We build assembly cells for makers of small electrical goods and want one standard four-axis SCARA arm on a pedestal, with an air gripper, for all of them. Our own fitters install and service the cells.

1. Reach is 450 mm. The tool must work from 200 to 450 mm from the column's axis, over an arc of 200°, with at least 130 mm of vertical travel, down to fixtures 100 mm above the bench.
2. It carries parts of 2 kg in normal work and 5 kg at most, besides its gripper, and presses parts in with 100 N.
3. Both arm sections swing at 360°/s. The tool moves up and down at 1,000 mm/s and turns at 1,200°/s, at least 270° each way.
4. It returns to a taught point within ±0.03 mm.
5. The gripper takes housings 75 to 85 mm wide and up to 100 mm long by two flat sides. From the housing's top, one flat is 25 mm high; the other ends at a ledge after 15 mm.
6. When power fails, the tool must not sink. A fitter must be able to free it by hand while the motors are off.
7. An arm section that runs into the end of its travel at full speed and load must not break.
8. Our benches have four M8 threads on 150 x 240 mm. The base must fit within 200 x 300 mm, the robot under a guard roof 1,100 mm above the bench. Mass: 30 kg at most.
9. It connects to our cabinet, which supplies 200 V three-phase, 24 V and 5 V, by a 17-pin round connector of shell size 20, a 37-way D-sub and a 15-way D-sub for tool signals. Air comes at 0.5 MPa in two 6 mm tubes.
10. The motors of both arm joints must be replaceable without disturbing the joints' bearings.
11. We need 400 a year, for dry indoor halls. Price matters, but this is a middle-range machine: accuracy and service come first.

---

**1. What the loads are**

- The shaft with its tool weighs an estimated 1.9 kg. With a 5 kg part the lift holds 6.9 x 9.81 = 68 N.
- Stretched out at full load, the arm has an estimated 2.7 kg m² about the shoulder. At 360°/s that is ½ x 2.7 x 6.28² = 53 J for a stop to absorb.
- The same pose tilts the shoulder bearing with an estimated 60 N m.

**2. Two equal links, with the elbow's motor at the elbow**

Two links of 225 mm give the reach. To come in to 200 mm the elbow must bend 2 x acos(200/450) = 127°; it gets ±147°, and the shoulder ±120°.

The elbow's motor could stand in the base and drive by belt. But it weighs 0.56 kg, so at 225 mm it adds only 0.03 kg m², about 1% of the arm's inertia. A long belt would put stretch into the most accurate part of the chain. The motor therefore stands on the elbow.

**3. Joints without backlash**

A planetary reducer with 3 arcminutes of play would leave 0.39 mm at 450 mm. Both joints use strain wave gears of 50:1, size 25 at the shoulder and 20 at the elbow. With 2,048-line encoders, read at four counts a line, one count is 2π x 450 / (8,192 x 50) = 0.007 mm at full reach.

| Axis | Motor | Speed | Rated / peak |
|---|---|---|---|
| Shoulder | 200 W, 0.64 N m | 3,000 / 50 = 60 rpm = 360°/s | 25 / 76 N m |
| Elbow | 100 W, 0.32 N m | 360°/s | 12.7 / 38 N m |
| Lift | 100 W, 0.32 N m | 1,000 mm/s | 135 / 400 N |
| Roll | 50 W, 0.16 N m | 3,000 / 15 = 200 rpm = 1,200°/s | 2.1 / 6.4 N m |

The shoulder's peak torque brings the loaded arm to full speed in about 6.28 x 2.7 / 76 = 0.22 s.

Each joint turns in one crossed roller bearing, which takes thrust and tilt in 13 mm of height. The shoulder's is 70 x 100 mm, the elbow's 50 x 80. A ring clamps the outer race, and the arm clamps the inner race against a ground steel hub. The motor has a flange of its own behind the gear, so four screws free it together with the wave generator and leave the bearing clamped.

**4. One shaft that lifts and turns**

A roll motor riding on a lift slide would add its 0.6 kg to the 1.9 kg that moves. Instead, one Ø20 shaft carries both a ball screw track and spline grooves, and both motors stay in the arm. Its 14 mm bore passes two 6 mm air tubes and keeps 1 − (14/20)⁴ = 76% of a solid shaft's bending stiffness, before the grooves.

- **Lift:** with a 20 mm lead the nut turns at 3,000 rpm. Belt pulleys of 32 and 48 teeth put the motor at 4,500 rpm, under its limit of 5,000.
- **Roll:** two belt stages, 16:64 and 16:60, give 15:1. The second belt pulls 6.4 N m / 28.6 mm = 223 N at the peak. A 15 mm belt bears 300 N; a 9 mm one would bear only 180.
- **Brakes:** the load can screw the shaft down through either nut, so both motors have spring-applied brakes. The load turns a nut with 68 x 0.02 / 2π = 0.22 N m. The lift's brake holds 0.75 N m there, the roll's 2.4. A button on the hood frees both. Lest 6.9 kg drop on the fitter's hand, it must work only while the cabinet shorts both motors' windings; the sinking speed is to be tested.

**5. Castings shaped by stiffness**

At 400 a year, sand castings in A356 suit pedestal, column and both arms; die-casting tools would be hard to recover.

When the elbow bends, the load twists the inner arm. It is therefore a closed box, 68 mm deep with walls of about 7 mm. An open channel of that size would have less than a fiftieth of the torsional stiffness. Bending stress at the shoulder is only about 2 MPa.

The outer arm is an open tray, so that drives can be lowered in from above. Five posts carry the lift drive. An ABS hood and an underside cover close it.

**6. Ends of travel and homing**

A bolt with a steel sleeve stands on each joint's ring and runs in a groove of the inner arm. Urethane pads meet it 1.5° past the shoulder's range and 1° past the elbow's. Peak blows are estimated at 7 kN. The elbow's sleeve is only 4 mm high, to shorten the lever on its bolt. Rubber bumpers end the lift 3 mm past each end of its 150 mm stroke.

The encoders are incremental. At shoulder and elbow, half-ring flags tell the home sensors on which side of the middle the joint stands, so homing knows which way to turn. The lift first rises to its bumper, and the roll looks for the edge of its flag. That edge comes round every turn, so after a power failure the roll may home 360° out and overwind the air tubes. Its motor must get a multi-turn absolute encoder, which isn't in the model yet.

**7. Lines past the joints**

Motor and gear fill both joint axes, so cables can't pass through them. A 40 mm conduit arches from behind the column to the arm's tail and turns in swivel fittings at both ends. Slit rubber grommets hold its eight lines.

**8. Gripper**

A bought parallel gripper gives 60 N a finger. Its pads stand 71 mm apart when closed and 91 when open. The fingers reach 22 and 12 mm below its body, to suit the two flats.

**Making**

- Pedestal, column, inner and outer arm: sand cast A356, milled. They have 1° of draft on most walls and rounded inside corners. The outer arm's rear and side posts need risers of their own.
- Joint rings: stainless 303, turned. Hubs: C45, turned, with bearing seat and gear pilot ground in one setting.
- Panel, bottom and side plates, box cover, conduit bracket, duct plate, motor plates: laser-cut steel, bent where needed. Arm caps: laser-cut aluminium.
- Hood: injection moulded ABS. Its side screw holes are drilled, so the mould needs no slides for them. Underside cover: vacuum formed ABS.
- Tool clamp, adapter, nut plate and fingers: 6061, turned or milled.
- Stop pads: milled urethane. Finger pads and bumpers: die-cut NBR.
- Bought: motors, gears, bearings, screw-spline set, belts, pulleys, sensors, connectors, gripper.

**Assembly and service**

1. Build each joint's motor side and output side on the bench.
2. Fit the shoulder into the column and the column onto the pedestal.
3. Fit the elbow into the outer arm, then countershaft, screw-spline set, roll drive, nut plate and lift motor.
4. Mate the harness's in-line plugs at the pedestal's side window, clip them down and close the base.
5. Join the inner arm to the base and the outer arm to the inner arm; close the caps.
6. Plug the harness into the outer arm, fit hood and tool, then set the home positions.

To change the elbow's motor, take off hood and duct plate. The shoulder's is meant to come down into the pedestal and, tilted, out through the side window of 92 x 148 mm: with flange and wave generator it is 85 mm wide and 148 mm long. The robot stays on the bench. Unbolted, as when it is installed, it tips if the arm swings out: 60 − 5 x 9.81 x 0.45 = 38 N m against 26.8 x 9.81 x 0.086 = 23 N m at the foot. A red-tagged screw M6 x 100 from the box therefore locks the elbow at 145°: it goes up through the inner arm into a thread of the outer arm, and comes out once the robot is bolted down. Its head stays 8 mm clear of the inner arm, so that tightening it doesn't strain the elbow's bearing. Folded so, the arm has an estimated 1.8 kg m along the inner arm and 0.8 across it, and pulls with 9.81 x √(1.8² + 0.8²) = 19 N m: the robot stands, whichever way the shoulder points. But with the arm to one side only 22.6 − 19.3 = 3.3 N m are left, and a push of 3.3 / 0.5 = 7 N at the outer arm, 0.5 m up, tips it: one fitter must hold it until it is bolted down. Two fitters can then lift it, with about 13 kg each; they carry it level, as the shoulder still turns.

**Check against the brief**

1. Reach 450 mm, inner limit 450 x cos 73.5° = 128 mm, arc 240° if the elbow may change sides (176° if it may not), stroke 150 mm, lowest fingertip 84 mm above the bench: met.
2. Lift: 68 N held and 100 N pressed, against 135 N rated: met. The pressing force goes through the gripper's underside, not through the pads. Grip: not met. With an assumed friction of 0.6 the fingers hold 72 N. That leaves a 5 kg part only 4.6 m/s² upward. Even 2 kg pulls outward with 2 x 0.225 x (6.28² + 12.57²) = 89 N when both sections swing the same way at full speed with the arm stretched, so such moves must be slowed; to be tested. For 2 kg with twofold safety, weight included, a bigger gripper must give 2 x √(89² + 20²) / (2 x 0.6) = 152 N a finger and stay shut without air; only heavier parts then need slowing. With its adapter it may stand at most 4 mm taller than the one shown, as 84 + 150 − 100 = 134 mm of travel is left above the fixtures. Still to be worked out are the make of gripper, the adapter and fingers to suit it, and what its weight adds to the lift's load, the arm's inertia and the tilt.
3. Swing and roll speeds: met by ratio, with ±360° of roll once its motor has the absolute encoder. Roll has no hard stop, and the two air tubes above the shaft wind up with it; their life is to be tested. Lift at 1,000 mm/s: met by ratio, but its motor then runs above its rated 3,000 rpm; torque there is to be tested.
4. Repeatability: to be tested.
5. Housing sizes: 71 to 91 mm between the pads for 75 to 85, fingers 22 and 12 mm deep on flats of 25 and 15: met.
6. Holding: 0.22 N m at each nut, against brakes of 0.75 and 2.4: met. Hand release: not met. In a power failure the button has no 24 V supply, and at other times nothing keeps it dead while the windings are open. A battery in the cabinet must feed the button, and it alone, so that the brakes still close when the mains fail; and it must do so through a contact that closes only with the windings shorted. The two brakes take (6 + 6.6) / 24 = 0.53 A. Battery and contact have to be agreed with the buyer, whose cabinet it is.
7. Stops: to be tested, with the bigger gripper's weight. At the end of the elbow's blow an estimated 1.5 mm is left between cover and inner arm.
8. Foot 172 x 262 mm within 200 x 300, four 9 mm holes on 150 x 240 mm: met. Mass 26.8 kg of 30: met as drawn; the bigger gripper may add 3.2 kg at most. Height is about 920 mm with the arm folded; the arch rises when its ends come closer, so that is to be tested.
9. Connections: the panel has the 17-pin connector, both D-subs and two 6 mm air unions: met. Twist of the lines in the conduit is to be tested.
10. Motor exchange: four screws free each motor and the bearings stay clamped. Elbow: met. Shoulder: not shown yet. Turning its motor out past the cables is to be tried; if it catches, the side window must grow.
11. Price: not costed; quotes for 400 a year must be had before release. Dry halls: met, as they ask for no seals against water.

The model below still shows the 60 N gripper, an incremental encoder on the roll, and a button with neither battery nor interlock. Its release waits for all four. Of the red-tagged screw it has only the hole and thread.

design.py (build123d, millimetres) builds the pieces and their assembly, and ends with product, the parts list, where each made piece names the folder of its shop programs. Its other words: bodies: what moves as one, the first standing still; joins: how the copies of a body hold; joints: a tree, each at 0 in the pose drawn; after: joints that move first; flexible: thin and springy; stops: copies that meet at the end of a range; couples: gears, screws, belts and cables; cables: drawn only; order: each copy with the way it comes from, and how far; show: about six seconds of the product at work; stands: false if it is held, hung or bolted down; mounted: what a wall, door or bench holds; in_place: wound, tied or threaded where it sits; yearly: how many are made in a year; spec: the ratings, loads, sizes and flows of such a product; drives: what moves each axis; tools: tool points with their payload; unit: two parts of one bought reducer or screw. Part 1 of 4:

FILE: design.py
"""Four-axis table-top SCARA robot of 450 mm reach, with an air gripper."""

import math
from dataclasses import dataclass, replace
from functools import cache
from types import SimpleNamespace

from build123d import *


# ---------------------------------------------------------------- axes and pose
LINK = 225
SHOULDER_RANGE, ELBOW_RANGE, ROLL_RANGE, STROKE = 120, 147, 360, 150
SHOULDER_POSE, ELBOW_POSE, ROLL_POSE = -72, 146, -134
GEAR_RATIO, LEAD = 50, 20
DRAFT = 1  # degrees, on castings and hood
CAST_R = 2  # inside corners of castings
FIT = 0.04  # comes off a pilot that has no fit of its own
PITCH = {2.5: 0.45, 3: 0.5, 4: 0.7, 5: 0.8, 6: 1, 8: 1.25}
CLEAR = {3: 3.4, 4: 4.5, 5: 5.5, 6: 6.6, 8: 9}

# ---------------------------------------------------------------- base
FOOT_W, FOOT_L, FOOT_T, FOOT_Y, FOOT_R = 172, 262, 19, -39, 8
FOOT_PATTERN, FOOT_SPOT_FACE = (150, 240), (15, 1.5)
PEDESTAL_HALF, PEDESTAL_FRONT, PEDESTAL_BACK, PEDESTAL_TOP = 70.5, 71, -111, 219
PEDESTAL_WAIST, PEDESTAL_TAIL = -72, (56, -135)  # the sides turn in at the waist and aim at the tail
PEDESTAL_CORNER, PEDESTAL_EDGE, PEDESTAL_ROOT = 15, 7, 3
PEDESTAL_WALL, CEILING = 10, 206
PAD_TOP, PAD_D = 220, 124
BACK_WINDOW = (91, 30, 206)  # width, from, to
SIDE_PLATE, SIDE_PLATE_AT, SIDE_PLATE_T = (120, 179), (-4, 97.5), 1.5
SIDE_WINDOW = (92, 148)
BOTTOM_PLATE, BOTTOM_PLATE_Y, BOTTOM_RECESS, BOTTOM_PLATE_T = (144, 194), -21, 6, 2
CABLE_WAY, CABLE_WAY_Y = (38, 34), -84
BACK_FACING = (50, 36, 1.5)  # cutter, radius of its centre, depth: seats for the column's screws
COLUMN_TOP, COLUMN_R, COLUMN_FOOT_R, COLUMN_COLLAR_R = 337.5, 52.5, 61.5, 60.5
COLUMN_H = COLUMN_TOP - PAD_TOP
COLUMN_FOOT_H, COLUMN_COLLAR_H, COLUMN_FLARE = 15, 12.5, 9
COLUMN_BORE, COLUMN_PILOT, COLUMN_PLAY, COLUMN_PILOT_H, COLUMN_CIRCLE = 88, 94, 0.2, 3, 109
RIB_IN, RIB_OUT, RIB_BACK, RIB_REBATE = 21, 31.8, -76, 1.5  # two ribs carry the conduit box
PEDESTAL_EARTH_AT, EARTH_LAND = (25.5, -92), (8, 10, 1.5)  # inside the conduit box; the land: between centres, width, depth
BOX_T, BOX_BACK, BOX_FRONT, BOX_KNEE, BOX_SLOPE = 1.2, -135, -57, 244, 45
BRACKET_T, BRACKET_TAB = 2, 15
PRESS_NUT_HOLE = 5.5  # for M4 threads in thin sheet
BOX_TOP = COLUMN_TOP + BRACKET_T
CONDUIT_D, CONDUIT_Y, CONDUIT_U = 40, -103, -61
FITTING_D, FITTING_H, FITTING_THREAD, FITTING_SOCKET = 52, 42, 40, 26
SWIVEL_Z, SWIVEL_NECK, SWIVEL_BEAD, SWIVEL_PLAY = 29, 44, (47.5, 22, 25), 0.1  # the fitting's top turns in its body; the bead that keeps it: diameter, from, to
SOCKET_FLOOR, GROMMET_D, GROMMET_T, GROMMET_SLIT = FITTING_H - FITTING_SOCKET, 42, 5, 0.5
# what the conduit holds: diameter, distance from its middle and angle as seen on the outer arm
BUNDLE = {"trunk": (8, 0, 30), "elbow motor": (5, 9, 0), "lift motor": (5, 9, 120), "roll motor": (5, 9, 240), "tool": (5, 9, 180), "air 0": (6, 9.5, 60), "air 1": (6, 9.5, 300), "earth": (3, 13.5, 150)}
PANEL, PANEL_Z, PANEL_T = (112, 196), 121.5, 3
WINDOW, WINDOW_AT, PANE, PANE_T = (34, 26), (12, 192), (40, 44), 2
POWER_AT, POWER_SHELL, POWER_PATTERN = (-28, 57), 29, 29.4  # MS3102 shell size 20
SIGNAL_AT, TOOL_PLUG_AT = (-34, 138), (-2, 98)
DSUB = {37: (69.4, 63.5, 55.4, 57.7), 15: (39.2, 33.3, 24.7, 27.5)}  # flange, screw centres, front shell, rear shell: IEC 60807
DSUB_REAR_W, DSUB_PLAY = 10.7, (1.4, 0.7)  # the standard cut-out for mounting from the front is so much larger than the rear shell
AIR_PORTS, BLANK_AT, EARTH_AT = [(17, 71), (36, 71)], (34, 49), (10, 44)
UNION_THREAD, BLANK_THREAD, AIR_TUBE = 12, 16, 6
BOARD_T, SIGNAL_BOARD, SIGNAL_BOARD_Z, SIGNAL_SPACER = 1.6, (88, 117), 146, 12
SIGNAL_BOARD_PATTERN, SIGNAL_BOARD_NOTCH, RIBBON_NOTCH = (79, 108), (50, 22), (8, 52)
MOTOR_PLUG, TOOL_PLUG = (27, 44, 12), (22, 30, 8)  # in-line pairs, mated: width, length, height. Neither fits the other
MOTOR_PLUG_SPOT, TOOL_PLUG_SPOT = (-27, -2), (27, -2)  # on the bottom plate
PLUG_CLIP = SimpleNamespace(length=12, base=2, wall=1.2, barb=0.5, ear=7)

# ---------------------------------------------------------------- motors and geared joints
POWER_SOCKET, ENCODER_SOCKET, BRAKE_SOCKET = 35, 12, 52  # from a motor's far end
MOTOR_200 = SimpleNamespace(side=60, length=110, flange=8, pilot=50, pilot_h=3, circle=70, screw=5, shaft=14, shaft_l=30, key=5, end_screw=5, brake=False)
MOTOR_100 = SimpleNamespace(side=40, length=92, flange=5, pilot=30, pilot_h=2.5, circle=46, screw=4, shaft=8, shaft_l=25, key=2, end_screw=3, brake=False)
MOTOR_50 = SimpleNamespace(**{**vars(MOTOR_100), "length": 105, "brake": True})
MOTOR_FLAT = SimpleNamespace(**{**vars(MOTOR_200), "length": 86, "flange": 6, "shaft": 8, "shaft_l": 25, "brake": True})  # 100 W, short build
BEARING_W, CUP_BOSS_H, CLAMP_RING_T, WASHER_T, HUB_PILOT_H = 13, 5, 3, 2.5, 4.5
NIP = 0.15  # ring and hub stop short by this, so that their screws clamp the bearing
CUP_FIT, WEB_LEAD_IN = 0.015, 0.8
ARM_GAP, ARM_FLOOR, HUB_WALL = 0.5, 23, 26.5
KEY_L, CAM_HUB_LOW, CAM_HUB_WALL = 14, 8, 7
STOP_PAD_NIP = 0.3  # the keeper squeezes the pads by this
KEEPER_T, KEEPER_PLAY = 3, 0.25
FLAG_T, FLAG_PLAY = 4, 0.1
SENSOR_D, SENSOR_PITCH, SENSOR_L, SENSOR_FLATS = 5, 0.5, 30, (4, 5)  # flats: across, long
SENSOR_GAP, SENSOR_SPOT_FACE = 0.75, 12  # a sensor is screwed in until it touches its flag, backed off a turn and a half, and locked
CORD, SQUEEZED, O_GROOVE_W = 1.5, 1.2, 2.1


@dataclass(eq=False)
class Stop:
    """A sleeved bolt on the ring runs in a groove of the arm. A lug ends the groove, with a urethane pad on each side."""

    swing: float  # degrees each way
    margin: float  # degrees past that, where the sleeve meets a pad
    circle: float
    bolt_at: float  # degrees on the ring; the lug lies opposite
    bolt: int
    sleeve_d: float
    sleeve_h: float
    groove_w: float
    groove_h: float
    lug: float  # degrees from the lug's middle to the centre of each end of the groove
    pad_w: float
    keeper: float  # degrees from the lug's middle to each end of the pads' keeper


@dataclass(eq=False)
class Home:
    """A half ring on the hub passes a sensor in the housing's wall, which is set from outside. The ring's edge marks the middle of the range."""

    flag_d: float
    bevel: float  # of the flag's rim, where the sensor looks at it aslant
    tilt: float  # degrees, of the sensor from the level
    seat: float  # from the flag to the face under the sensor's lock nut


@dataclass(eq=False)
class Joint:
    """A strain wave joint. z = 0 is the housing's face, +z points to the arm that it turns, +x to the middle of its range."""

    bore: float  # crossed roller bearing
    outside: float
    sunk: float  # the bearing's depth in the housing
    ring_d: float
    ring_h: float
    ring_circle: float
    stop: Stop
    home: Home
    arm_screw: int
    arm_circle: float
    cup_d: float
    cup_l: float
    cup_boss: float
    cup_screw: int
    cup_circle: float
    pilot: float
    spline_d: float
    spline_w: float
    spline_screw: int
    spline_circle: float
    web_d: float
    web: float  # between the circular spline and the motor flange
    flange_t: float
    motor: SimpleNamespace

    def __post_init__(self):
        self.hub_face = BEARING_W - self.sunk
        self.arm_face = self.ring_h + ARM_GAP
        self.cup_top = -self.sunk - 7
        self.spline_seat = self.cup_top - self.cup_l
        self.flange_seat = self.spline_seat - self.web
        self.motor_face = self.flange_seat - self.flange_t
        self.cam_top = self.motor_face + self.motor.shaft_l
        self.cam_hub = self.motor.shaft + 2 * CAM_HUB_WALL
        self.arm_seat = self.hub_face + HUB_WALL
        self.flag_low = self.cup_top - FLAG_T / 2


# The stops take a run-in at full speed and load. The shoulder's pads are TPU of 60 Shore D; the elbow's, of 70 Shore D, halt it short of where cover or tool
# would touch. The bolts are of class 12.9 and fully tightened, and the elbow's sleeve is low, so that the harder blow has a short lever
SHOULDER_STOP = Stop(swing=SHOULDER_RANGE, margin=1.5, circle=97, bolt_at=135, bolt=8, sleeve_d=13, sleeve_h=8, groove_w=15, groove_h=17, lug=18, pad_w=10, keeper=26)
ELBOW_STOP = Stop(swing=ELBOW_RANGE, margin=1, circle=90, bolt_at=140, bolt=8, sleeve_d=13, sleeve_h=4, groove_w=14, groove_h=13, lug=15, pad_w=11, keeper=15)
SHOULDER_HOME, ELBOW_HOME = Home(flag_d=84, bevel=0, tilt=0, seat=10), Home(flag_d=69, bevel=3.5, tilt=45, seat=21)
SHOULDER = Joint(bore=70, outside=100, sunk=16, ring_d=121, ring_h=14.5, ring_circle=109, stop=SHOULDER_STOP, home=SHOULDER_HOME, arm_screw=6, arm_circle=46,
                 cup_d=61.4, cup_l=40, cup_boss=40, cup_screw=5, cup_circle=30, pilot=20,
                 spline_d=85, spline_w=10, spline_screw=4, spline_circle=75, web_d=65, web=11, flange_t=9, motor=MOTOR_200)
ELBOW = Joint(bore=50, outside=80, sunk=6, ring_d=108, ring_h=10, ring_circle=92, stop=ELBOW_STOP, home=ELBOW_HOME, arm_screw=5, arm_circle=38,
              cup_d=49, cup_l=33.5, cup_boss=32, cup_screw=4, cup_circle=24, pilot=16,
              spline_d=70, spline_w=7.5, spline_screw=3, spline_circle=62, web_d=54, web=9, flange_t=7, motor=MOTOR_100)

# ---------------------------------------------------------------- inner arm: z = 0 is its underside at the shoulder
INNER_H, INNER_PARTING = 74, 9
SHOULDER_BOSS_R, ELBOW_BOSS_R, ELBOW_BOSS_LOW = 60.5, 55.2, 2.5
BEAM_HALF, BEAM_LOW, BEAM_TOP, BEAM_EDGE, BEAM_BLEND = (30.5, 45.5), 5, 73, 4, 16  # half widths on the two axes
BEAM_WALL, BOSS_WALL, BEAM_RIB = 7, 8, (6, 10)
CAP_D, CAP_T, CAP_CIRCLE, CAP_PROUD = 102, 3, 93, 1.5
MOUTH_D, MOUTH_H, SEAT_D, SEAT_DEPTH = 82, 14, 62, 1.5

# ---------------------------------------------------------------- outer arm: z = 0 is its underside, +x points to the shaft
RIM, DECK = 64, 100  # the hood's seam; the posts' tops
TAIL_U, TAIL_R, TAIL_LOW_U, TAIL_LOW = -58, 42, -27, 3
NOSE_R, HOOD_NOSE_R, OUTER_BOSS_R, OUTER_BLEND, TAIL_BLEND = 53, 51, 55.5, 12, 8
TRAY_WALL, TRAY_FLOOR, NOSE_BLOCK, NOSE_BLOCK_U, MOTOR_WELL = 6, 8, 28, 185.5, 74
REAR_POST, SIDE_POST, NOSE_POST, POST_R, POST_DRAFT = (122, 37), (176, 206, 39.5), LINK + 40.5, 5.5, 1.5
ROLL_PADS, BOARD_PAD, PAD_R, ARM_EARTH_AT = [(68, 35), (83, 35)], (-70, 25), 8, (30, 33)
SENSOR_NOTCH = (18, 42, 1.5)  # in the elbow's boss: width, radius of its back, stock on the sensor's seat
NUT_SENSOR_ANGLE, NUT_SENSOR_R, NUT_SENSOR = 65, 41, (22.5, 8, 7)
FOLD_ANGLE, FOLD_SCREW = 145, (6, 12)  # where a screw M6 x 100 from below locks the elbow while the robot is carried; its thread and depth in the outer arm
HOOD_H, HOOD_T, HOOD_EDGE = 154, 2.8, 7
HOOD_RIDGE, HOOD_SLOPE, HOOD_CROWN, HOOD_CURVE = -12, 17, 85, 290
HOOD_SCREWS, HOOD_SCREW_Z = (-5, 213), 107
HOOD_UNIONS, HOOD_PLUG_U, HOOD_BUTTON_U, BUTTON_THREAD = [(57, 9), (57, -9)], 76, 36, 12
GUARD_D, GUARD_TOP_D, GUARD_BORE, GUARD_LOW, GUARD_TOP = 42, 46, 38, 145, 321
GUARD_SOCKET_WALL, GUARD_LEDGE, GLUE_GAP = 1.6, (39, 2.5), 0.05  # the hood's socket; its ledge: bore, thickness
GUARD_RIM = (52, 30, 4)  # outside, hole, thickness
UNDER_T, UNDER_DEPTH, UNDER_BACK, UNDER_HALF, UNDER_NOSE_R, UNDER_DRAFT, UNDER_HOLE = 1.9, 20, 137, 38.5, 35.5, 5, 42
UNDER_CORNER, UNDER_EDGE = 16, 4  # the tray's back corners clear the inner arm to the end of the elbow stop's stroke
DUCT_TOP, DUCT_T, DUCT_LEG, DUCT_POSTS, DUCT_POST_AF = 177, 2, (24, 76), [(-34, 28), (-34, -28), (45, 0)], 10
DUCT_FRONT, DUCT_UNIONS, DUCT_PLUG_AT = 52, [(42, 24), (42, -24)], (17, -11)  # where the hood's lines are plugged in
JUNCTION_BOARD, JUNCTION_U, JUNCTION_SPACER = (40, 60), -71, 5

# ---------------------------------------------------------------- lift and roll drives
BELT_PITCH, BELT_T, CORD_LINE, PULLEY_FLANGE = 3, 1.2, 0.38, 1.5  # 3GT
TOOTH_GAP = [(1.155, 0), (0.99, 0.06), (0.905, 0.215), (0.8, 0.59), (0.605, 0.925), (0, 1.17)]  # half a 3GT groove (across, deep): tip radius, flank, root
BELT_W, WIDE_BELT_W, BELT_PLAY = 9, 15, 1  # the wide belt bears 300 N, and the roll's peak pulls 223
TOOTH_W, WIDE_TOOTH_W = BELT_W + BELT_PLAY, WIDE_BELT_W + BELT_PLAY
PINION, COUNTER, SPLINE, LIFT_PINION, LIFT = 16, 64, 60, 32, 48  # teeth
ROLL_BELT, MOTOR_BELT, LIFT_BELT = 258, 264, 279
ROLL_BELT_Z, MOTOR_BELT_Z, LIFT_BELT_Z = -15.5, 41.5, 81.5  # where the teeth begin
PULLEY_BORE, SHAFT_FLAT, PINION_HUB, PULLEY_HUB, LIFT_HUB = 8, 0.5, (16, 6), (20, 6), (20, 5)
COUNTER_BORE, COUNTER_KEY, HUB_NOSE = 7.995, 2, 12  # the countershaft's pulleys are keyed, and pressed on until their noses meet the bearings' inner rings
BELT_RELIEF, BUMPER_WELL = (27, 32, 1.5), (41, 6)  # radii and depth under the arm; diameter and depth in the spline pulley
NUT_D, NUT_SEAT, NUT_FLANGE, NUT_FLANGE_T, NUT_FLANGE_CIRCLE, NUT_CIRCLE, NUT_PILOT, NUT_HOLE = 43.5, 56, 72, 6, 64, 32, 24, 21
SPLINE_NUT, SPLINE_RING, SCREW_NUT = (ROLL_BELT_Z + WIDE_TOOTH_W, 62), (9.5, 51.5), (93, 139)  # from, to
SPLINE_SEAT, SPLINE_RECESS = 26.5, 15.5  # the spline nut's flange lies on the nose's block; its screws lie in a recess under it
NUT_PLATE_T, NUT_PLATE_BACK, MOTOR_PLATE_T, MOTOR_SLIDE, COUNTER_SLIDE = 14, 188, 4, 6, 3
NOSE_PLAY = 0.8  # between the nut plate and the hood's nose
NUT_FLAG, NUT_FLAG_T, NUT_FLAG_ANGLES = (11, 30), 1, (120, 60)  # radii; roll and lift
COUNTER_SEAT, COUNTER_FLANGE, COUNTER_CIRCLE, HOUSING_D, HOUSING_SPIGOT = 10, (50, 7), 42, 28, 2.5
COUNTER_HOLE, COUNTER_WASHER = HOUSING_D + 0.3, (9, 4.3, 0.8)  # ISO 7089, M4
BEARING_608, COUNTER_LIP, COUNTER_COLLAR = (8, 22, 7), (19.5, 1.5), 7.5
LIFT_PLATE_BACK, TENSION_TAB, TENSION_U, TENSION_Z = 113.5, (12, 16), 109.5, 90

# ---------------------------------------------------------------- shaft and tool
SHAFT_D, SHAFT_BORE, SHAFT_LOW, SHAFT_TOP, TRACK_R = 20, 14, -67, 317, 1.6
BUMPER_D, BUMPER_BORE, BUMPER_T, SLIT = 32, 19.5, 8, 1.2  # the bumpers are stretched over the shaft
OVERRUN = 3  # at each end of the working stroke, before a bumper meets its nut
THRUST_WASHER = (BUMPER_D, 20.2, 1.5)  # under the upper bumper, which would else lock on the turning nut
SHAFT_CLIP, CLIP_GROOVE, CLIP_RECESS = (24.5, 1.2), (19, 1.3), (29, 2)  # DIN 471, 20 mm: one backs each collar
LOWER_COLLAR = SimpleNamespace(d=39, h=18, screw=4, offset=14.5, seat=6.5, sink=8, recess=True)
UPPER_COLLAR = SimpleNamespace(d=34, h=12, screw=3, offset=13.8, seat=3, sink=6, recess=False)
TOOL_CLAMP = SimpleNamespace(d=40, h=62, screw=5, offset=14.5, seat=6, sink=10)
TOOL_FLANGE_D, TOOL_FLANGE_T, TOOL_CIRCLE, TOOL_BORE, TOOL_SOCKET = 78, 17, 58, 18, 26
CLAMP_ANGLE, CLAMP_SCREW_Z, CROSS_SLIT_Z, NOTCH, SLIT_SAW = 75, 47, 38, (14, 14), (50, 26, 58)  # saw: diameter, centre
ADAPTER_H, GRIPPER_PATTERN, GRIPPER_PILOT = 32, (20, 44), 12
GRIPPER, JAW, JAW_Z, JAW_STROKE = (40, 58, 46), (30, 5.5, 19), -31, 10
GRIPPER_PORTS = [(-16.5, -17), (12.5, -7)]
FINGER_L, FINGER_T, FINGER_TIP, FINGER_STEP, FINGER_HEIGHTS = 110, 8.5, 6, 19, (47, 37)
FINGER_SLOT, FINGER_SCREWS, FINGER_SCREW_DROP = (9, 5), 18, 10  # slot: width, depth
FINGER_PAD_T, FINGER_PAD_R, FINGER_PAD_RIM = 1.5, 1, 0.5
GRIPPER_BASE_T, GRIPPER_KEY = 4, (18, 14.5)  # key: length, place


# ================================================================ geometry helpers
def lean(height, angle=DRAFT):
    return height * math.tan(math.radians(angle))


def polar(r, angle, x=0, y=0):
    return x + r * math.cos(math.radians(angle)), y + r * math.sin(math.radians(angle))


def circle(d, count, start=0, x=0, y=0):
    return [polar(d / 2, start + 360 * k / count, x, y) for k in range(count)]


def corners(width, height, x=0, y=0):
    return [(x + i * width / 2, y + k * height / 2) for i, k in ((1, 1), (-1, 1), (-1, -1), (1, -1))]


def both_sides(*spots):
    return [(x, side * y) for x, y in spots for side in (1, -1)]


def up(z):
    return Plane.XY.offset(z)


def down(z):
    """A face that looks down; its y runs against the piece's."""
    return Plane((0, 0, z), x_dir=(1, 0, 0), z_dir=(0, 0, -1))


def radial(r, angle, z):
    return Plane((*polar(r, angle), z), x_dir=(0, 0, 1), z_dir=(*polar(1, angle), 0))


def disc(d, x=0, y=0):
    with BuildSketch() as sketch, Locations((x, y)):
        Circle(d / 2)
    return sketch.sketch


def plate(width, height, r=0, x=0, y=0):
    with BuildSketch() as sketch, Locations((x, y)):
        RectangleRounded(width, height, r) if r else Rectangle(width, height)
    return sketch.sketch


def hexagon(across_flats, turn=0):
    with BuildSketch() as sketch:
        RegularPolygon(across_flats / 2, 6, major_radius=False, rotation=turn)
    return sketch.sketch


def polygon(points, r=0):
    area = sum(a[0] * b[1] - b[0] * a[1] for a, b in zip(points, points[1:] + points[:1]))
    with BuildSketch() as sketch:
        Polygon(*(points if area > 0 else points[::-1]), align=None)
        if r:
            fillet(sketch.vertices(), r)
    return sketch.sketch


def hull(x0, r0, x1, r1):
    """Two circles on the x axis and their tangents."""
    slant = math.degrees(math.asin((r1 - r0) / (x1 - x0)))
    a, b, c, d = polar(r0, 270 - slant, x0), polar(r1, 270 - slant, x1), polar(r1, 90 + slant, x1), polar(r0, 90 + slant, x0)
    with BuildSketch() as sketch:
        with BuildLine():
            Line(a, b)
            ThreePointArc(b, (x1 + r1, 0), c)
            Line(c, d)
            ThreePointArc(d, (x0 - r0, 0), a)
        make_face()
    return sketch.sketch


def arc_slot(d, start, end, width):
    with BuildSketch() as sketch:
        SlotArc(Edge.make_circle(d / 2, start_angle=start, end_angle=end), width)
    return sketch.sketch


def slot(length, width, x=0, y=0):
    """Along x; the length is between the centres of its ends."""
    return hull(x - length / 2, width / 2, x + length / 2, width / 2).moved(Pos(0, y))


def raise_(sketch, z0, z1, mode=Mode.ADD, on=Plane.XY):
    """Extrudes a sketch from z0 to z1 of a plane."""
    extrude(on.offset(z0).location * sketch, z1 - z0, dir=on.z_dir, mode=mode)


def sink(sketch, z0, z1, on=Plane.XY):
    raise_(sketch, z0, z1, Mode.SUBTRACT, on)


def drafted(sketch, z0, z1, angle=DRAFT, edge=0):
    """A prism that narrows from z0 toward z1, where its edge may be rounded."""
    with BuildPart() as prism:
        raise_(sketch, min(z0, z1), max(z0, z1))
        draft([face for face in prism.faces() if abs(face.normal_at().Z) < 0.1], up(z0), angle if z1 > z0 else -angle)
        if edge:
            fillet(prism.faces().sort_by(Axis.Z)[-1 if z1 > z0 else 0].edges(), edge)
    return prism.part


def spin(points, mode=Mode.ADD, x=0):
    """Revolves a half section (r, z) about an upright axis."""
    revolve(Pos(x, 0, 0) * Plane.XZ.location * polygon(points), Axis((x, 0, 0), (0, 0, 1)), mode=mode)


def stepped(z, *steps, edge=0.5, bore=False):
    """The line (r, z) of a turned outside or bore, from steps (diameter, up to z); edges that stand out are chamfered."""
    way, line = -1 if bore else 1, []
    for k, (d, top) in enumerate(steps):
        proud = [not 0 <= n < len(steps) or way * (d - steps[n][0]) > 2 * edge for n in (k - 1, k + 1)]
        r = d / 2
        line += [(r - way * edge, z), (r, z + edge)] if edge and proud[0] else [(r, z)]
        line += [(r, top - edge), (r - way * edge, top)] if edge and proud[1] else [(r, top)]
        z = top
    return line


@dataclass
class Section:
    """A turned piece: its outside and its bore, both from the bottom up."""

    outside: list
    bore: list = None

    def spin(self):
        spin(self.outside + (self.bore[::-1] if self.bore else [(0, self.outside[-1][1]), (0, self.outside[0][1])]))


def sleeve(d, bore, z0, z1, edge=0.5):
    return Section(stepped(z0, (d, z1), edge=edge), stepped(z0, (bore, z1), edge=edge, bore=True))


@dataclass
class Holes:
    """Like holes in one face, whose z points out of the metal. Threads are drawn at their major diameter."""

    face: Plane
    spots: list
    d: float
    depth: float
    blind: bool = False
    pitch: float = 0
    reamed: bool = False
    counterbore: tuple = ()  # diameter, depth
    countersink: float = 0
    point: float = 140  # of the drill

    @property
    def drill_d(self):
        return round(self.d - (self.pitch or 0.2 * self.reamed), 1)

    @property
    def drill_depth(self):
        """To the end of the full diameter."""
        return self.depth + self.blind * (round(2 * self.pitch, 1) or self.reamed)

    def places(self, lift=0):
        return [self.face.location * Pos(x, y, lift) for x, y in self.spots]

    def threads(self):
        return [{"male": False, "d": self.d, "pitch": self.pitch, "from": p.position, "to": (p * Pos(0, 0, -self.depth)).position} for p in self.places()]

    def shape(self):
        r, core = self.d / 2, self.drill_d / 2
        line = [(r, 0)]
        if self.counterbore:
            line = [(self.counterbore[0] / 2, 0), (self.counterbore[0] / 2, -self.counterbore[1]), (r, -self.counterbore[1])]
        if self.countersink:
            line = [(self.countersink / 2, 0), (r, r - self.countersink / 2)]
        line += [(r, -self.depth)]
        if self.blind and core < r:
            line += [(core, -self.depth), (core, -self.drill_depth)]
        with BuildPart() as hole:
            spin([(0, 0), *line, (0, -self.drill_depth - self.blind * lean(core, 90 - self.point / 2))])
        return hole.part


def tapped(face, spots, size, depth, blind=True, pitch=0):
    return Holes(face, spots, size, depth, blind, pitch or PITCH[size])


def passing(face, spots, size, depth, **mouth):
    return Holes(face, spots, CLEAR[size], depth, **mouth)


def drill(*groups):
    for holes in groups:
        shape = holes.shape()
        with Locations(*holes.places()):
            add(shape, mode=Mode.SUBTRACT)


@dataclass
class Flange:
    """A flange on the edge from a to b of a sheet that lies to its left. Its outline has x outward from the bend and y along the edge."""

    a: tuple
    b: tuple
    angle: float  # positive: up
    radius: float
    outline: Sketch

    @property
    def length(self):
        return math.dist(self.a, self.b)

    @property
    def edge(self):
        return Plane((*self.a, 0), x_dir=(self.b[1] - self.a[1], self.a[0] - self.b[0], 0), z_dir=(0, 0, 1))

    def fold(self, t):
        edge, rises = self.edge, self.angle > 0
        axis = Axis(edge.from_local_coords((0, 0, t + self.radius if rises else -self.radius)), edge.y_dir * (-1 if rises else 1))
        revolve(edge.location * Plane.YZ.location * plate(self.length, t, 0, self.length / 2, t / 2), axis, abs(self.angle))
        extrude((edge.location * self.outline).rotate(axis, abs(self.angle)), t, dir=edge.z_dir.rotate(axis, abs(self.angle)))


def tab(a, b, angle, radius, reach, corner=3):
    """A plain flange with round corners."""
    width = math.dist(a, b)
    with BuildSketch() as sketch:
        Rectangle(reach, width, align=Align.MIN)
        fillet(sketch.vertices().group_by(Axis.X)[-1], corner)
    return Flange(a, b, angle, radius, sketch.sketch)


def pitch_r(teeth):
    return teeth * BELT_PITCH / (2 * math.pi)


def tip_r(teeth):
    return pitch_r(teeth) - CORD_LINE


def centres(belt, small, large):
    """The distance at which a stock belt is taut on two pulleys."""
    free, step = belt - math.pi * (pitch_r(small) + pitch_r(large)), pitch_r(large) - pitch_r(small)
    return round((free + math.sqrt(free**2 - 8 * step**2)) / 4, 1)


# ================================================================ where things stand
COUNTER_U = LINK - centres(ROLL_BELT, PINION, SPLINE)
ROLL_MOTOR_U = COUNTER_U - centres(MOTOR_BELT, PINION, COUNTER)
LIFT_MOTOR_U = LINK - centres(LIFT_BELT, LIFT_PINION, LIFT)
ELBOW_IN_ARM = Pos(LINK, 0, INNER_H + ELBOW.arm_face)  # the elbow's frame in the inner arm, before it is turned over
OVER = Rot(180, 0, 0)

AT_COLUMN = Pos(0, 0, COLUMN_TOP)
AT_SHOULDER = AT_COLUMN * Rot(0, 0, 90)
AT_SHOULDER_HUB = AT_SHOULDER * Rot(0, 0, SHOULDER_POSE)
AT_INNER = AT_SHOULDER_HUB * Pos(0, 0, SHOULDER.arm_face)
AT_ELBOW_HUB = AT_INNER * ELBOW_IN_ARM * OVER
AT_OUTER = AT_INNER * ELBOW_IN_ARM * Rot(0, 0, ELBOW_POSE)
AT_ELBOW = AT_OUTER * OVER
AT_HOOD = AT_OUTER * Pos(0, 0, RIM)
AT_SHAFT = AT_OUTER * Pos(LINK, 0, 0)
AT_COUNTER = AT_OUTER * Pos(COUNTER_U, 0, 0)
AT_TOOL = AT_SHAFT * Pos(0, 0, SHAFT_LOW + TOOL_SOCKET - TOOL_CLAMP.h) * Rot(0, 0, ROLL_POSE)
AT_CLAMP = AT_TOOL * Rot(0, 0, CLAMP_ANGLE)
AT_GRIPPER = AT_TOOL * Pos(0, 0, -ADAPTER_H)

BACK_FACE = Plane.XZ.offset(-PEDESTAL_BACK)
SIDE_FACE = Plane((PEDESTAL_HALF, 0, FOOT_T), x_dir=(0, 1, 0), z_dir=(1, 0, lean(1)))
AT_PANEL = BACK_FACE.location
AT_PANEL_FACE = BACK_FACE.offset(PANEL_T).location


# ================================================================ base
PANEL_SCREWS = corners(101, 183, 0, PANEL_Z)
SIDE_SCREWS = corners(108, 167)
PANE_SCREWS = [(0, 17), (0, -17)]
BOTTOM_SCREWS = corners(133, 110)
COLUMN_SCREWS, COLUMN_DOWEL = circle(COLUMN_CIRCLE, 4, 45), circle(COLUMN_CIRCLE, 1)
SIDE_SEAT = Plane(SIDE_FACE.location * Pos(*SIDE_PLATE_AT, -SIDE_PLATE_T))
BOTTOM_SEAT = Plane(Pos(0, BOTTOM_PLATE_Y, BOTTOM_RECESS) * OVER)
FOOT_HOLES = passing(down(0), corners(*FOOT_PATTERN, 0, -FOOT_Y), 8, FOOT_T)
FOOT_SPOT_FACES = Holes(up(FOOT_T), corners(*FOOT_PATTERN, 0, FOOT_Y), *FOOT_SPOT_FACE)
PEDESTAL_EARTH_THREAD = tapped(up(PEDESTAL_TOP - EARTH_LAND[2]), [PEDESTAL_EARTH_AT], 4, 8)
BOTTOM_THREADS = tapped(BOTTOM_SEAT, BOTTOM_SCREWS, 4, 8)
COLUMN_HOLES = passing(up(PAD_TOP), COLUMN_SCREWS, 6, PAD_TOP - CEILING)
PAD_DOWEL_HOLE = Holes(up(PAD_TOP), COLUMN_DOWEL, 4, 6, True, reamed=True)
SPARE_THREADS = tapped(up(PEDESTAL_TOP), corners(98, 24, 0, -80), 4, 7)
PANEL_THREADS = tapped(BACK_FACE, PANEL_SCREWS, 4, 7.6)
PANE_RELIEF = Holes(BACK_FACE, [(WINDOW_AT[0], WINDOW_AT[1] + PANE_SCREWS[0][1])], 4, 2, True, point=118)  # for a screw's tip
SIDE_THREADS = tapped(SIDE_SEAT, SIDE_SCREWS, 4, 9, False)


def pedestal_plan():
    right = [(PEDESTAL_HALF, PEDESTAL_FRONT), (PEDESTAL_HALF, PEDESTAL_WAIST), PEDESTAL_TAIL]
    return polygon(right + [(-x, y) for x, y in right[::-1]], PEDESTAL_CORNER)


def pedestal_skin(stock=0):
    """Box and foot. The panel's face cuts the box's tail off; with stock it has draft."""
    with BuildPart() as tail_:
        raise_(plate(FOOT_W, FOOT_L, 0, 0, FOOT_Y), FOOT_T, PAD_TOP)
        split(bisect_by=Plane((0, PEDESTAL_BACK - stock, PEDESTAL_TOP), z_dir=(0, -1, lean(1) * bool(stock))))
    with BuildPart() as skin:
        add([drafted(pedestal_plan(), FOOT_T, PEDESTAL_TOP, edge=PEDESTAL_EDGE), drafted(pedestal_foot(), 0, FOOT_T, 2, edge=2.5)])
        fillet(skin.faces().filter_by(Axis.Z).sort_by(Axis.Z)[1].inner_wires().edges(), PEDESTAL_ROOT)
        add(tail_.part, mode=Mode.SUBTRACT)
        add(pedestal_pad(PAD_TOP + stock))
    return skin.part


def pedestal_pad(top):
    with BuildPart() as pad:
        spin([(0, CEILING + 6), (PAD_D / 2 + 3, CEILING + 6), (PAD_D / 2, PAD_TOP), *([(PAD_D / 2 - 0.5, top)] if top > PAD_TOP else []), (0, top)])
    return pad.part


def pedestal_foot():
    return plate(FOOT_W, FOOT_L, FOOT_R, 0, FOOT_Y)


def pedestal_room_plan():
    half, front, back = PEDESTAL_HALF - PEDESTAL_WALL, PEDESTAL_FRONT - PEDESTAL_WALL, PEDESTAL_BACK + PEDESTAL_WALL - 1
    right = [(half, front), (half, PEDESTAL_WAIST + 4), (half - 8, back)]
    return polygon(right + [(-x, y) for x, y in right[::-1]], 8)


def side_recess():
    return plate(SIDE_PLATE[0] + 1, SIDE_PLATE[1] + 1, 4)


def earth_land():
    length, width, _ = EARTH_LAND
    return Pos(*PEDESTAL_EARTH_AT) * Rot(0, 0, 90) * slot(length, width, length / 2)


def bottom_recess():
    return plate(BOTTOM_PLATE[0] + 1, BOTTOM_PLATE[1] + 1, 10.5)


@cache
def pedestal_room(low=0, past=1):
    """What the core leaves free: the room, both windows and the cable way."""
    width, sill, head = BACK_WINDOW
    with BuildPart() as room:
        add(drafted(pedestal_room_plan(), 0, CEILING, edge=4))
        if low:
            add(drafted(pedestal_room_plan(), 0, low, 3))
        raise_(plate(width, head - sill - 0.5, 4, 0, (head + sill - 0.5) / 2), -PEDESTAL_WALL - 8, past, on=BACK_FACE)
        raise_(plate(*SIDE_WINDOW, 8), -PEDESTAL_WALL - 2, SIDE_PLATE_T + 1, on=SIDE_SEAT)
        raise_(plate(*CABLE_WAY, 8, 0, CABLE_WAY_Y + 2), CEILING - 8, PEDESTAL_TOP + 0.5)
    return room.part


@cache
def make_pedestal():
    cutter, reach, depth = BACK_FACING
    with BuildPart() as pedestal:
        add(pedestal_skin())
        add(pedestal_room(), mode=Mode.SUBTRACT)
        sink(disc(COLUMN_PILOT), CEILING - 1, PAD_TOP)
        spin([(0, PAD_TOP), (COLUMN_PILOT / 2 + 0.5, PAD_TOP), (COLUMN_PILOT / 2, PAD_TOP - 0.5), (0, PAD_TOP - 0.5)], Mode.SUBTRACT)
        for spot in circle(2 * reach, 4, 45):
            sink(disc(cutter, *spot), CEILING - 1, CEILING + depth)
        sink(side_recess(), 0, 3, SIDE_SEAT)
        sink(earth_land(), PEDESTAL_TOP - EARTH_LAND[2], PEDESTAL_TOP)
        sink(bottom_recess(), 0, BOTTOM_RECESS, BOTTOM_SEAT)
        drill(FOOT_HOLES, FOOT_SPOT_FACES, BOTTOM_THREADS, COLUMN_HOLES, PAD_DOWEL_HOLE, SPARE_THREADS, PEDESTAL_EARTH_THREAD, PANEL_THREADS, PANE_RELIEF, SIDE_THREADS)
    return pedestal.part


def pierced(outline, spots, d):
    with BuildSketch() as sketch:
        add(outline)
        with Locations(*spots):
            Circle(d / 2, mode=Mode.SUBTRACT)
    return sketch.sketch


def flat_piece(blank, t, *holes):
    with BuildPart() as piece:
        raise_(blank, 0, t)
        drill(*holes)
    return piece.part


def side_plate_blank():
    return pierced(plate(*SIDE_PLATE, 3.5), SIDE_SCREWS, CLEAR[4])


def make_side_plate():
    return flat_piece(side_plate_blank(), SIDE_PLATE_T)


def bottom_plate_blank():
    return pierced(plate(*BOTTOM_PLATE, 10), BOTTOM_SCREWS, CLEAR[4])


def clip_screws(plug, at=Location()):
    reach = plug[0] / 2 + PLUG_CLIP.wall + PLUG_CLIP.ear / 2
    return [tuple((at * Pos(side * reach, 0)).position)[:2] for side in (1, -1)]


PLUG_THREADS = tapped(down(0), clip_screws(MOTOR_PLUG, Pos(*MOTOR_PLUG_SPOT)) + clip_screws(TOOL_PLUG, Pos(*TOOL_PLUG_SPOT)), 3, BOTTOM_PLATE_T, False)


def make_bottom_plate():
    return flat_piece(bottom_plate_blank(), BOTTOM_PLATE_T, PLUG_THREADS)


SIGNAL_BOARD_SCREWS = corners(*SIGNAL_BOARD_PATTERN)
SIGNAL_PLUG_AT = Pos(*SIGNAL_AT) * Rot(0, 0, 90)


def dsub_screws(ways, at=Location()):
    return [tuple((at * Pos(side * DSUB[ways][1] / 2, 0)).position)[:2] for side in (1, -1)]


def dsub_opening(ways):
    return plate(DSUB[ways][3] + DSUB_PLAY[0], DSUB_REAR_W + DSUB_PLAY[1], 2.5)


PANE_THREADS = tapped(up(PANEL_T), [(WINDOW_AT[0] + x, WINDOW_AT[1] + y) for x, y in PANE_SCREWS], 3, PANEL_T, False)
POWER_THREADS = tapped(up(PANEL_T), corners(POWER_PATTERN, POWER_PATTERN, *POWER_AT), 3, PANEL_T, False)
DSUB_THREADS = tapped(up(PANEL_T), dsub_screws(37, SIGNAL_PLUG_AT) + dsub_screws(15, Pos(*TOOL_PLUG_AT)), 3, PANEL_T, False)
EARTH_STUD_THREAD = tapped(up(PANEL_T), [EARTH_AT], 4, PANEL_T, False)  # it, a land round it and the lands under the board's spacers are masked from the paint


def panel_blank():
    with BuildSketch() as sketch:
        add(pierced(plate(*PANEL, 3, 0, PANEL_Z), PANEL_SCREWS, CLEAR[4]))
        with Locations(*corners(*SIGNAL_BOARD_PATTERN, 0, SIGNAL_BOARD_Z)):
            Circle(CLEAR[3] / 2, mode=Mode.SUBTRACT)
        with Locations(WINDOW_AT):
            RectangleRounded(*WINDOW, 1.5, mode=Mode.SUBTRACT)
        with Locations(POWER_AT):
            Circle(POWER_SHELL / 2, mode=Mode.SUBTRACT)
        with Locations(*AIR_PORTS):
            Circle(UNION_THREAD / 2 + 0.2, mode=Mode.SUBTRACT)
        with Locations(BLANK_AT):
            Circle(BLANK_THREAD / 2 + 0.2, mode=Mode.SUBTRACT)
        add([SIGNAL_PLUG_AT * dsub_opening(37), Pos(*TOOL_PLUG_AT) * dsub_opening(15)], mode=Mode.SUBTRACT)
    return sketch.sketch


def make_connector_panel():
    return flat_piece(panel_blank(), PANEL_T, PANE_THREADS, POWER_THREADS, DSUB_THREADS, EARTH_STUD_THREAD)


def pane_blank():
    return pierced(plate(*PANE, 2), PANE_SCREWS, CLEAR[3])


def make_window():
    return flat_piece(pane_blank(), PANE_T)


def signal_board_outline():
    """Seen from its parts' side, which faces into the pedestal. One notch clears the tool connector, the other the signal connector's ribbon."""
    with BuildSketch() as sketch:
        Rectangle(*SIGNAL_BOARD)
        with Locations((-TOOL_PLUG_AT[0], -SIGNAL_BOARD[1] / 2)):
            Rectangle(SIGNAL_BOARD_NOTCH[0], 2 * SIGNAL_BOARD_NOTCH[1], mode=Mode.SUBTRACT)
        with Locations((SIGNAL_BOARD[0] / 2, SIGNAL_AT[1] - SIGNAL_BOARD_Z)):
            Rectangle(2 * RIBBON_NOTCH[0], RIBBON_NOTCH[1], mode=Mode.SUBTRACT)
        fillet(sketch.vertices(), 2)
    return sketch.sketch


def make_signal_board():
    return flat_piece(pierced(signal_board_outline(), SIGNAL_BOARD_SCREWS, 3.2), BOARD_T)


# ---------------------------------------------------------------- what both geared joints have in their housings
def ring_screws(j):
    return circle(j.ring_circle, 8, 22.5)


def spline_screws(j):
    return circle(j.spline_circle, 12, 7.5)


def flange_screws(j):
    return circle(j.spline_circle, 4, 22.5)


def gear_bore(j, well, end):
    """From the motor's end up: motor well, web, the circular spline's seat, relief and the bearing's seat."""
    line = stepped(end, (well, j.flange_seat), (j.web_d, j.spline_seat), (j.spline_d, j.spline_seat + j.spline_w), (j.spline_d + 1, -j.sunk), (j.outside, 0), edge=0, bore=True)
    lead_in = [(j.web_d / 2 + WEB_LEAD_IN, j.flange_seat), (j.web_d / 2, j.flange_seat + WEB_LEAD_IN)]
    return [(0, end), *line[:2], *lead_in, *line[3:-1], (j.outside / 2, -0.5), (j.outside / 2 + 0.5, 0), (0, 0)]


def gear_threads(j, face):
    return tapped(face, ring_screws(j), 4, 12)


def web_threads(j, frame):
    """For the circular spline on one side and the motor flange on the other. All are blind, and let no grease by."""
    return [tapped(Plane(frame * up(j.spline_seat).location), spline_screws(j), j.spline_screw, 2 * j.spline_screw - 0.5),
            tapped(Plane(frame * down(j.flange_seat).location), [(x, -y) for x, y in flange_screws(j)], j.spline_screw, 2 * j.spline_screw + 0.2)]


def sensor_axis(j):
    """It starts on the flag's rim, behind the joint; its z points out through the housing's wall."""
    h = j.home
    out = polar(1, 180 + h.tilt)
    return Plane(((h.bevel - h.flag_d) / 2, 0, j.flag_low + (h.bevel or FLAG_T) / 2), x_dir=(0, 1, 0), z_dir=(out[0], 0, out[1]))


def sensor_holes(j, frame):
    """The lock nut's spot face, and the sensor's thread."""
    seat, over = Plane(frame * sensor_axis(j).offset(j.home.seat).location), 6
    return Holes(seat.offset(over), [(0, 0)], SENSOR_SPOT_FACE, over), tapped(seat, [(0, 0)], SENSOR_D, j.home.seat, False, SENSOR_PITCH)


# ---------------------------------------------------------------- column: z = 0 is its top
BRACKET_SCREWS = [(side * (RIB_IN + RIB_OUT) / 2, -67) for side in (1, -1)]
BOX_SIDE_SCREW, BOX_BACK_SCREW = (-64, 270), (25, 329)
COLUMN_RING_THREADS = gear_threads(SHOULDER, up(0))
COLUMN_WEB_THREADS = web_threads(SHOULDER, Location())
COLUMN_FOOT_THREADS = tapped(down(-COLUMN_H), COLUMN_SCREWS, 6, 14)
COLUMN_DOWEL_HOLE = Holes(down(-COLUMN_H), COLUMN_DOWEL, 4, 7, True, reamed=True)
COLUMN_SENSOR_HOLES = sensor_holes(SHOULDER, Rot(0, 0, 90))  # between the ribs, inside the conduit box
BRACKET_THREADS = tapped(up(0), BRACKET_SCREWS, 5, 11)
RIB_THREADS = [tapped(Plane((side * RIB_OUT, BOX_SIDE_SCREW[0], BOX_SIDE_SCREW[1] - COLUMN_TOP), z_dir=(side, 0, 0)), [(0, 0)], 4, 8) for side in (1, -1)]


def column_line():
    """The cast outside, from the foot up."""
    foot, collar = COLUMN_FOOT_H - COLUMN_H, -COLUMN_COLLAR_H
    return [(COLUMN_FOOT_R, -COLUMN_H), (COLUMN_FOOT_R, foot), (COLUMN_R, foot + COLUMN_FLARE), (COLUMN_R, collar - COLUMN_FLARE), (COLUMN_COLLAR_R, collar), (COLUMN_COLLAR_R, 0)]


def column_rib(side):
    """As cast, seen from above; a rebate for the box cover is milled into its outer face."""
    root, thick = -36, RIB_OUT + RIB_REBATE
    slant = lean(root - RIB_BACK)
    return polygon([(side * (RIB_IN - slant), root), (side * RIB_IN, RIB_BACK), (side * thick, RIB_BACK), (side * (thick + slant), root)])


def column_skin(low=-COLUMN_H, top=0):
    with BuildPart() as skin:
        spin([(0, low), (COLUMN_FOOT_R, low), *column_line()[1:-1], (COLUMN_COLLAR_R, top), (0, top)])
        with BuildSketch(up(low)):
            add([column_rib(side) for side in (1, -1)])
        extrude(amount=top - low)
        fillet([edge for edge in skin.edges(Select.NEW) if edge.bounding_box().size.Z > 1], CAST_R + 0.5)
    return skin.part


@cache
def make_column():
    low = -COLUMN_H - COLUMN_PILOT_H
    with BuildPart() as column:
        add(column_skin())
        Section(stepped(low, (COLUMN_PILOT - COLUMN_PLAY, 1 - COLUMN_H))).spin()
        for side in (1, -1):
            sink(plate(10, 30, 0, side * (RIB_OUT + 5), BOX_FRONT + 0.5 - 15), -COLUMN_H, 0)
        spin(gear_bore(SHOULDER, COLUMN_BORE, low), Mode.SUBTRACT)
        drill(COLUMN_RING_THREADS, *COLUMN_WEB_THREADS, COLUMN_FOOT_THREADS, COLUMN_DOWEL_HOLE, *COLUMN_SENSOR_HOLES, BRACKET_THREADS, *RIB_THREADS)
    return column.part


# ---------------------------------------------------------------- conduit box
BRACKET_HALF, BRACKET_BACK = RIB_OUT - 0.3, BOX_BACK + BOX_T + 2 * BRACKET_T

BRACKET_FLANGES = [tab((-BRACKET_HALF + 1.3, BRACKET_BACK), (BRACKET_HALF - 1.3, BRACKET_BACK), -90, BRACKET_T, BRACKET_TAB, 2)]
BRACKET_TAB_HOLES = Holes(Plane.XZ.offset(-BOX_BACK - BOX_T), [(side * BOX_BACK_SCREW[0], BOX_BACK_SCREW[1] - COLUMN_TOP) for side in (1, -1)], PRESS_NUT_HOLE, BRACKET_T)


def bracket_blank():
    with BuildSketch() as sketch:
        add(pierced(plate(2 * BRACKET_HALF, BOX_FRONT - BRACKET_BACK, 0, 0, (BOX_FRONT + BRACKET_BACK) / 2), BRACKET_SCREWS, CLEAR[5]))
        Circle(SHOULDER.ring_d / 2 + 0.5, mode=Mode.SUBTRACT)
        with Locations((0, CONDUIT_Y)):
            Circle(FITTING_THREAD / 2 + 0.25, mode=Mode.SUBTRACT)
    return sketch.sketch


def bent_piece(blank, t, flanges, *holes):
    with BuildPart() as piece:
        raise_(blank, 0, t)
        for flange in flanges:
            flange.fold(t)
        drill(*holes)
    return piece.part


def make_conduit_bracket():
    return bent_piece(bracket_blank(), BRACKET_T, BRACKET_FLANGES, BRACKET_TAB_HOLES)


BOX_H, BOX_HALF = BOX_TOP - BOX_KNEE - 1, RIB_OUT - BOX_T  # the flat of the box's back; y = 0 is its lower edge
AT_BOX = Plane((0, BOX_BACK + BOX_T, BOX_TOP - BOX_H), x_dir=(1, 0, 0), z_dir=(0, -1, 0)).location


def box_blank():
    spots = [(side * BOX_BACK_SCREW[0], BOX_H + BOX_BACK_SCREW[1] - BOX_TOP) for side in (1, -1)]
    return pierced(plate(2 * BOX_HALF, BOX_H, 0, 0, BOX_H / 2), spots, CLEAR[4])


def box_flanges():
    root, drop = BOX_BACK + 2 * BOX_T, BOX_TOP - BOX_H - PAD_TOP
    reach = BOX_FRONT - root
    outline = [(0, 0), (drop - 1, -drop), (reach, -drop), (reach, BOX_H), (0, BOX_H)]
    screw = (BOX_SIDE_SCREW[0] - root, BOX_H + BOX_SIDE_SCREW[1] - BOX_TOP)
    right = pierced(polygon(outline), [screw], CLEAR[4])
    left = pierced(polygon([(x, BOX_H - y) for x, y in outline]), [(screw[0], BOX_H - screw[1])], CLEAR[4])
    return [tab((-BOX_HALF + 0.5, 0), (BOX_HALF - 0.5, 0), -BOX_SLOPE, BOX_T, 32, 1),
            Flange((BOX_HALF, 0), (BOX_HALF, BOX_H), -90, BOX_T, right), Flange((-BOX_HALF, BOX_H), (-BOX_HALF, 0), -90, BOX_T, left)]


def grommet_blank():
    """Each hole is slit to the rim, so that it goes over a finished harness."""
    with BuildSketch() as sketch:
        Circle(GROMMET_D / 2)
        for d, r, angle in BUNDLE.values():
            add([disc(d, *polar(r, angle)), Rot(0, 0, angle) * plate(GROMMET_D, GROMMET_SLIT, 0, r + GROMMET_D / 2)], mode=Mode.SUBTRACT)
    return sketch.sketch


def make_grommet():
    """Lies under each end of the conduit. It is larger than its seat, and so shuts its slits and grips the cables."""
    return flat_piece(grommet_blank(), GROMMET_T)


def make_box_cover():
    return bent_piece(box_blank(), BOX_T, box_flanges())


# ================================================================ geared joints but for the rings
def ring_section(j):
    """It presses on the bearing's outer ring, and is centred by that, or by a spigot where the bearing lies wholly in the housing."""
    lip = [(j.outside - 12, j.hub_face + 1), (j.bore + 12, j.ring_h)]
    if j.hub_face < 0:
        return Section(stepped(j.hub_face, (j.outside - FIT, NIP), (j.ring_d, j.ring_h)), stepped(j.hub_face, *lip, edge=0.3, bore=True))
    return Section(stepped(NIP, (j.ring_d, j.ring_h)), stepped(NIP, (j.outside, j.hub_face), (j.outside - 10, j.ring_h), bore=True))


def ring_holes(j):
    """Screws to the housing, stop bolt."""
    top, depth = up(j.ring_h), j.stop.bolt + 2
    return [passing(top, ring_screws(j), 4, j.ring_h, counterbore=(8, 4.5)),
            tapped(top, [polar(j.stop.circle / 2, j.stop.bolt_at)], j.stop.bolt, depth, depth < j.ring_h)]


def turned_piece(section, *holes):
    with BuildPart() as piece:
        section.spin()
        drill(*holes)
    return piece.part


def make_shoulder_ring():
    return turned_piece(ring_section(SHOULDER), *ring_holes(SHOULDER))


def make_elbow_ring():
    return turned_piece(ring_section(ELBOW), *ring_holes(ELBOW))


def cup_screws(j):
    return circle(j.cup_circle, 6)


def arm_screws(j):
    return circle(j.arm_circle, 6, 30)


def hub_section(j, stock=0):
    """The cup's pilot and the bearing's seat are ground in one setting; stock is left on them for it."""
    return Section(stepped(j.cup_top - HUB_PILOT_H, (j.pilot - CUP_FIT + stock, j.cup_top), (j.cup_boss, j.flag_low + FLAG_T), (j.bore + 10, -j.sunk), (j.bore + stock, j.hub_face - NIP),
                           (j.pilot - FIT, j.hub_face + HUB_PILOT_H)))


def dowel_hole(j, face, depth):
    return Holes(face, [(j.arm_circle / 2, 0)], 4, depth, True, reamed=True)


def flag_screws(j):
    """In a face that looks down."""
    return circle(j.bore - 7, 6)[1:3]


def hub_holes(j):
    """Screws of the cup, screws of the arm, dowel, screws of the flag."""
    face = up(j.hub_face - NIP)
    return [tapped(down(j.cup_top), cup_screws(j), j.cup_screw, 9.5), tapped(face, arm_screws(j), j.arm_screw, 10), dowel_hole(j, face, 6),
            tapped(down(j.flag_low + FLAG_T), flag_screws(j), 3, 7)]


def make_shoulder_hub():
    return turned_piece(hub_section(SHOULDER), *hub_holes(SHOULDER))


def make_elbow_hub():
    return turned_piece(hub_section(ELBOW), *hub_holes(ELBOW))


def clamp_ring_section(j):
    """Its edges are well broken, to spare the cup's diaphragm."""
    return Section(stepped(0, (j.cup_boss, CLAMP_RING_T), edge=0.8), stepped(0, (j.pilot - 2, CLAMP_RING_T), edge=0.3, bore=True))


def clamp_ring_holes(j):
    return passing(up(CLAMP_RING_T), cup_screws(j), j.cup_screw, CLAMP_RING_T)


def make_shoulder_clamp_ring():
    return turned_piece(clamp_ring_section(SHOULDER), clamp_ring_holes(SHOULDER))


def make_elbow_clamp_ring():
    return turned_piece(clamp_ring_section(ELBOW), clamp_ring_holes(ELBOW))


def motor_screws(motor, x=0):
    return circle(motor.circle, 4, 45, x)


def flange_section(j):
    """z = 0 is the motor's face. The rebate round the motor's pilot takes an O-ring."""
    top = j.flange_t + j.web - 1.3
    return Section(stepped(0, (j.spline_d, j.flange_t), (j.web_d - FIT, top)), stepped(0, (j.motor.pilot + 4.2, SQUEEZED), (j.motor.pilot, top), edge=0.2, bore=True))


def flange_groove(j):
    """Bottom diameter, from, to."""
    start = j.flange_t + j.web - 5
    return j.web_d - 2 * SQUEEZED, start, start + O_GROOVE_W


def flange_holes(j):
    """For the motor, blind where they lie inside the O-ring; and for the four screws that free motor and wave generator from behind."""
    blind = j.motor.circle < j.web_d
    return [tapped(down(0), motor_screws(j.motor), j.motor.screw, 8.5 if blind else j.flange_t, blind), passing(down(0), [(x, -y) for x, y in flange_screws(j)], j.spline_screw, j.flange_t)]


def motor_flange(j):
    bottom, z0, z1 = flange_groove(j)
    with BuildPart() as flange:
        flange_section(j).spin()
        spin([(bottom / 2, z0), (j.web_d / 2, z0), (j.web_d / 2, z1), (bottom / 2, z1)], Mode.SUBTRACT)
        drill(*flange_holes(j))
    return flange.part


def make_shoulder_motor_flange():
    return motor_flange(SHOULDER)


def make_elbow_motor_flange():
    return motor_flange(ELBOW)


def washer_section(j):
    return Section(stepped(0, (j.cam_hub, WASHER_T), edge=0.3), stepped(0, (CLEAR[j.motor.end_screw], WASHER_T), edge=0, bore=True))


def cam_screws(j):
    return circle(j.cam_hub - CAM_HUB_WALL, 2, 90)


def washer_holes(j):
    """The washer is screwed to the wave generator and to the shaft's end, and so holds the one both ways on a plain shaft."""
    return passing(up(WASHER_T), cam_screws(j), 3, WASHER_T)


def make_shoulder_end_washer():
    return turned_piece(washer_section(SHOULDER), washer_holes(SHOULDER))


def make_elbow_end_washer():
    return turned_piece(washer_section(ELBOW), washer_holes(ELBOW))


def stop_sleeve_section(j):
    return sleeve(j.stop.sleeve_d, j.stop.bolt + 0.2, 0, j.stop.sleeve_h, 0.2)


def make_shoulder_stop_sleeve():
    return turned_piece(stop_sleeve_section(SHOULDER))


def make_elbow_stop_sleeve():
    return turned_piece(stop_sleeve_section(ELBOW))


def at_lug(j):
    """In the hub's frame: +x points to the lug's middle, and z = 0 is the arm's face."""
    return Pos(0, 0, j.arm_face) * Rot(0, 0, j.stop.bolt_at - 180)


def stop_pad_h(j):
    return j.stop.groove_h - KEEPER_T + STOP_PAD_NIP


def stop_pad_outline(j):
    """Its root lies in the groove's end, and its nose cups the sleeve. It is narrower than the groove, and has room to bulge."""
    s = j.stop
    root, nose = s.lug - math.degrees((s.groove_w - s.pad_w) / s.circle), 180 - s.swing - s.margin
    with BuildSketch() as sketch:
        add(arc_slot(s.circle, root, nose, s.pad_w))
        add(disc(s.sleeve_d, *polar(s.circle / 2, nose)), mode=Mode.SUBTRACT)
        fillet(sketch.vertices().sort_by_distance((*polar(s.circle / 2, nose), 0))[:2], 0.5)
    return sketch.sketch


def make_shoulder_stop_pad():
    return flat_piece(stop_pad_outline(SHOULDER), stop_pad_h(SHOULDER))


def make_elbow_stop_pad():
    return flat_piece(stop_pad_outline(ELBOW), stop_pad_h(ELBOW))


def keeper_recess(j, play=0):
    return arc_slot(j.stop.circle, -j.stop.keeper, j.stop.keeper, j.stop.groove_w - 2 * play)
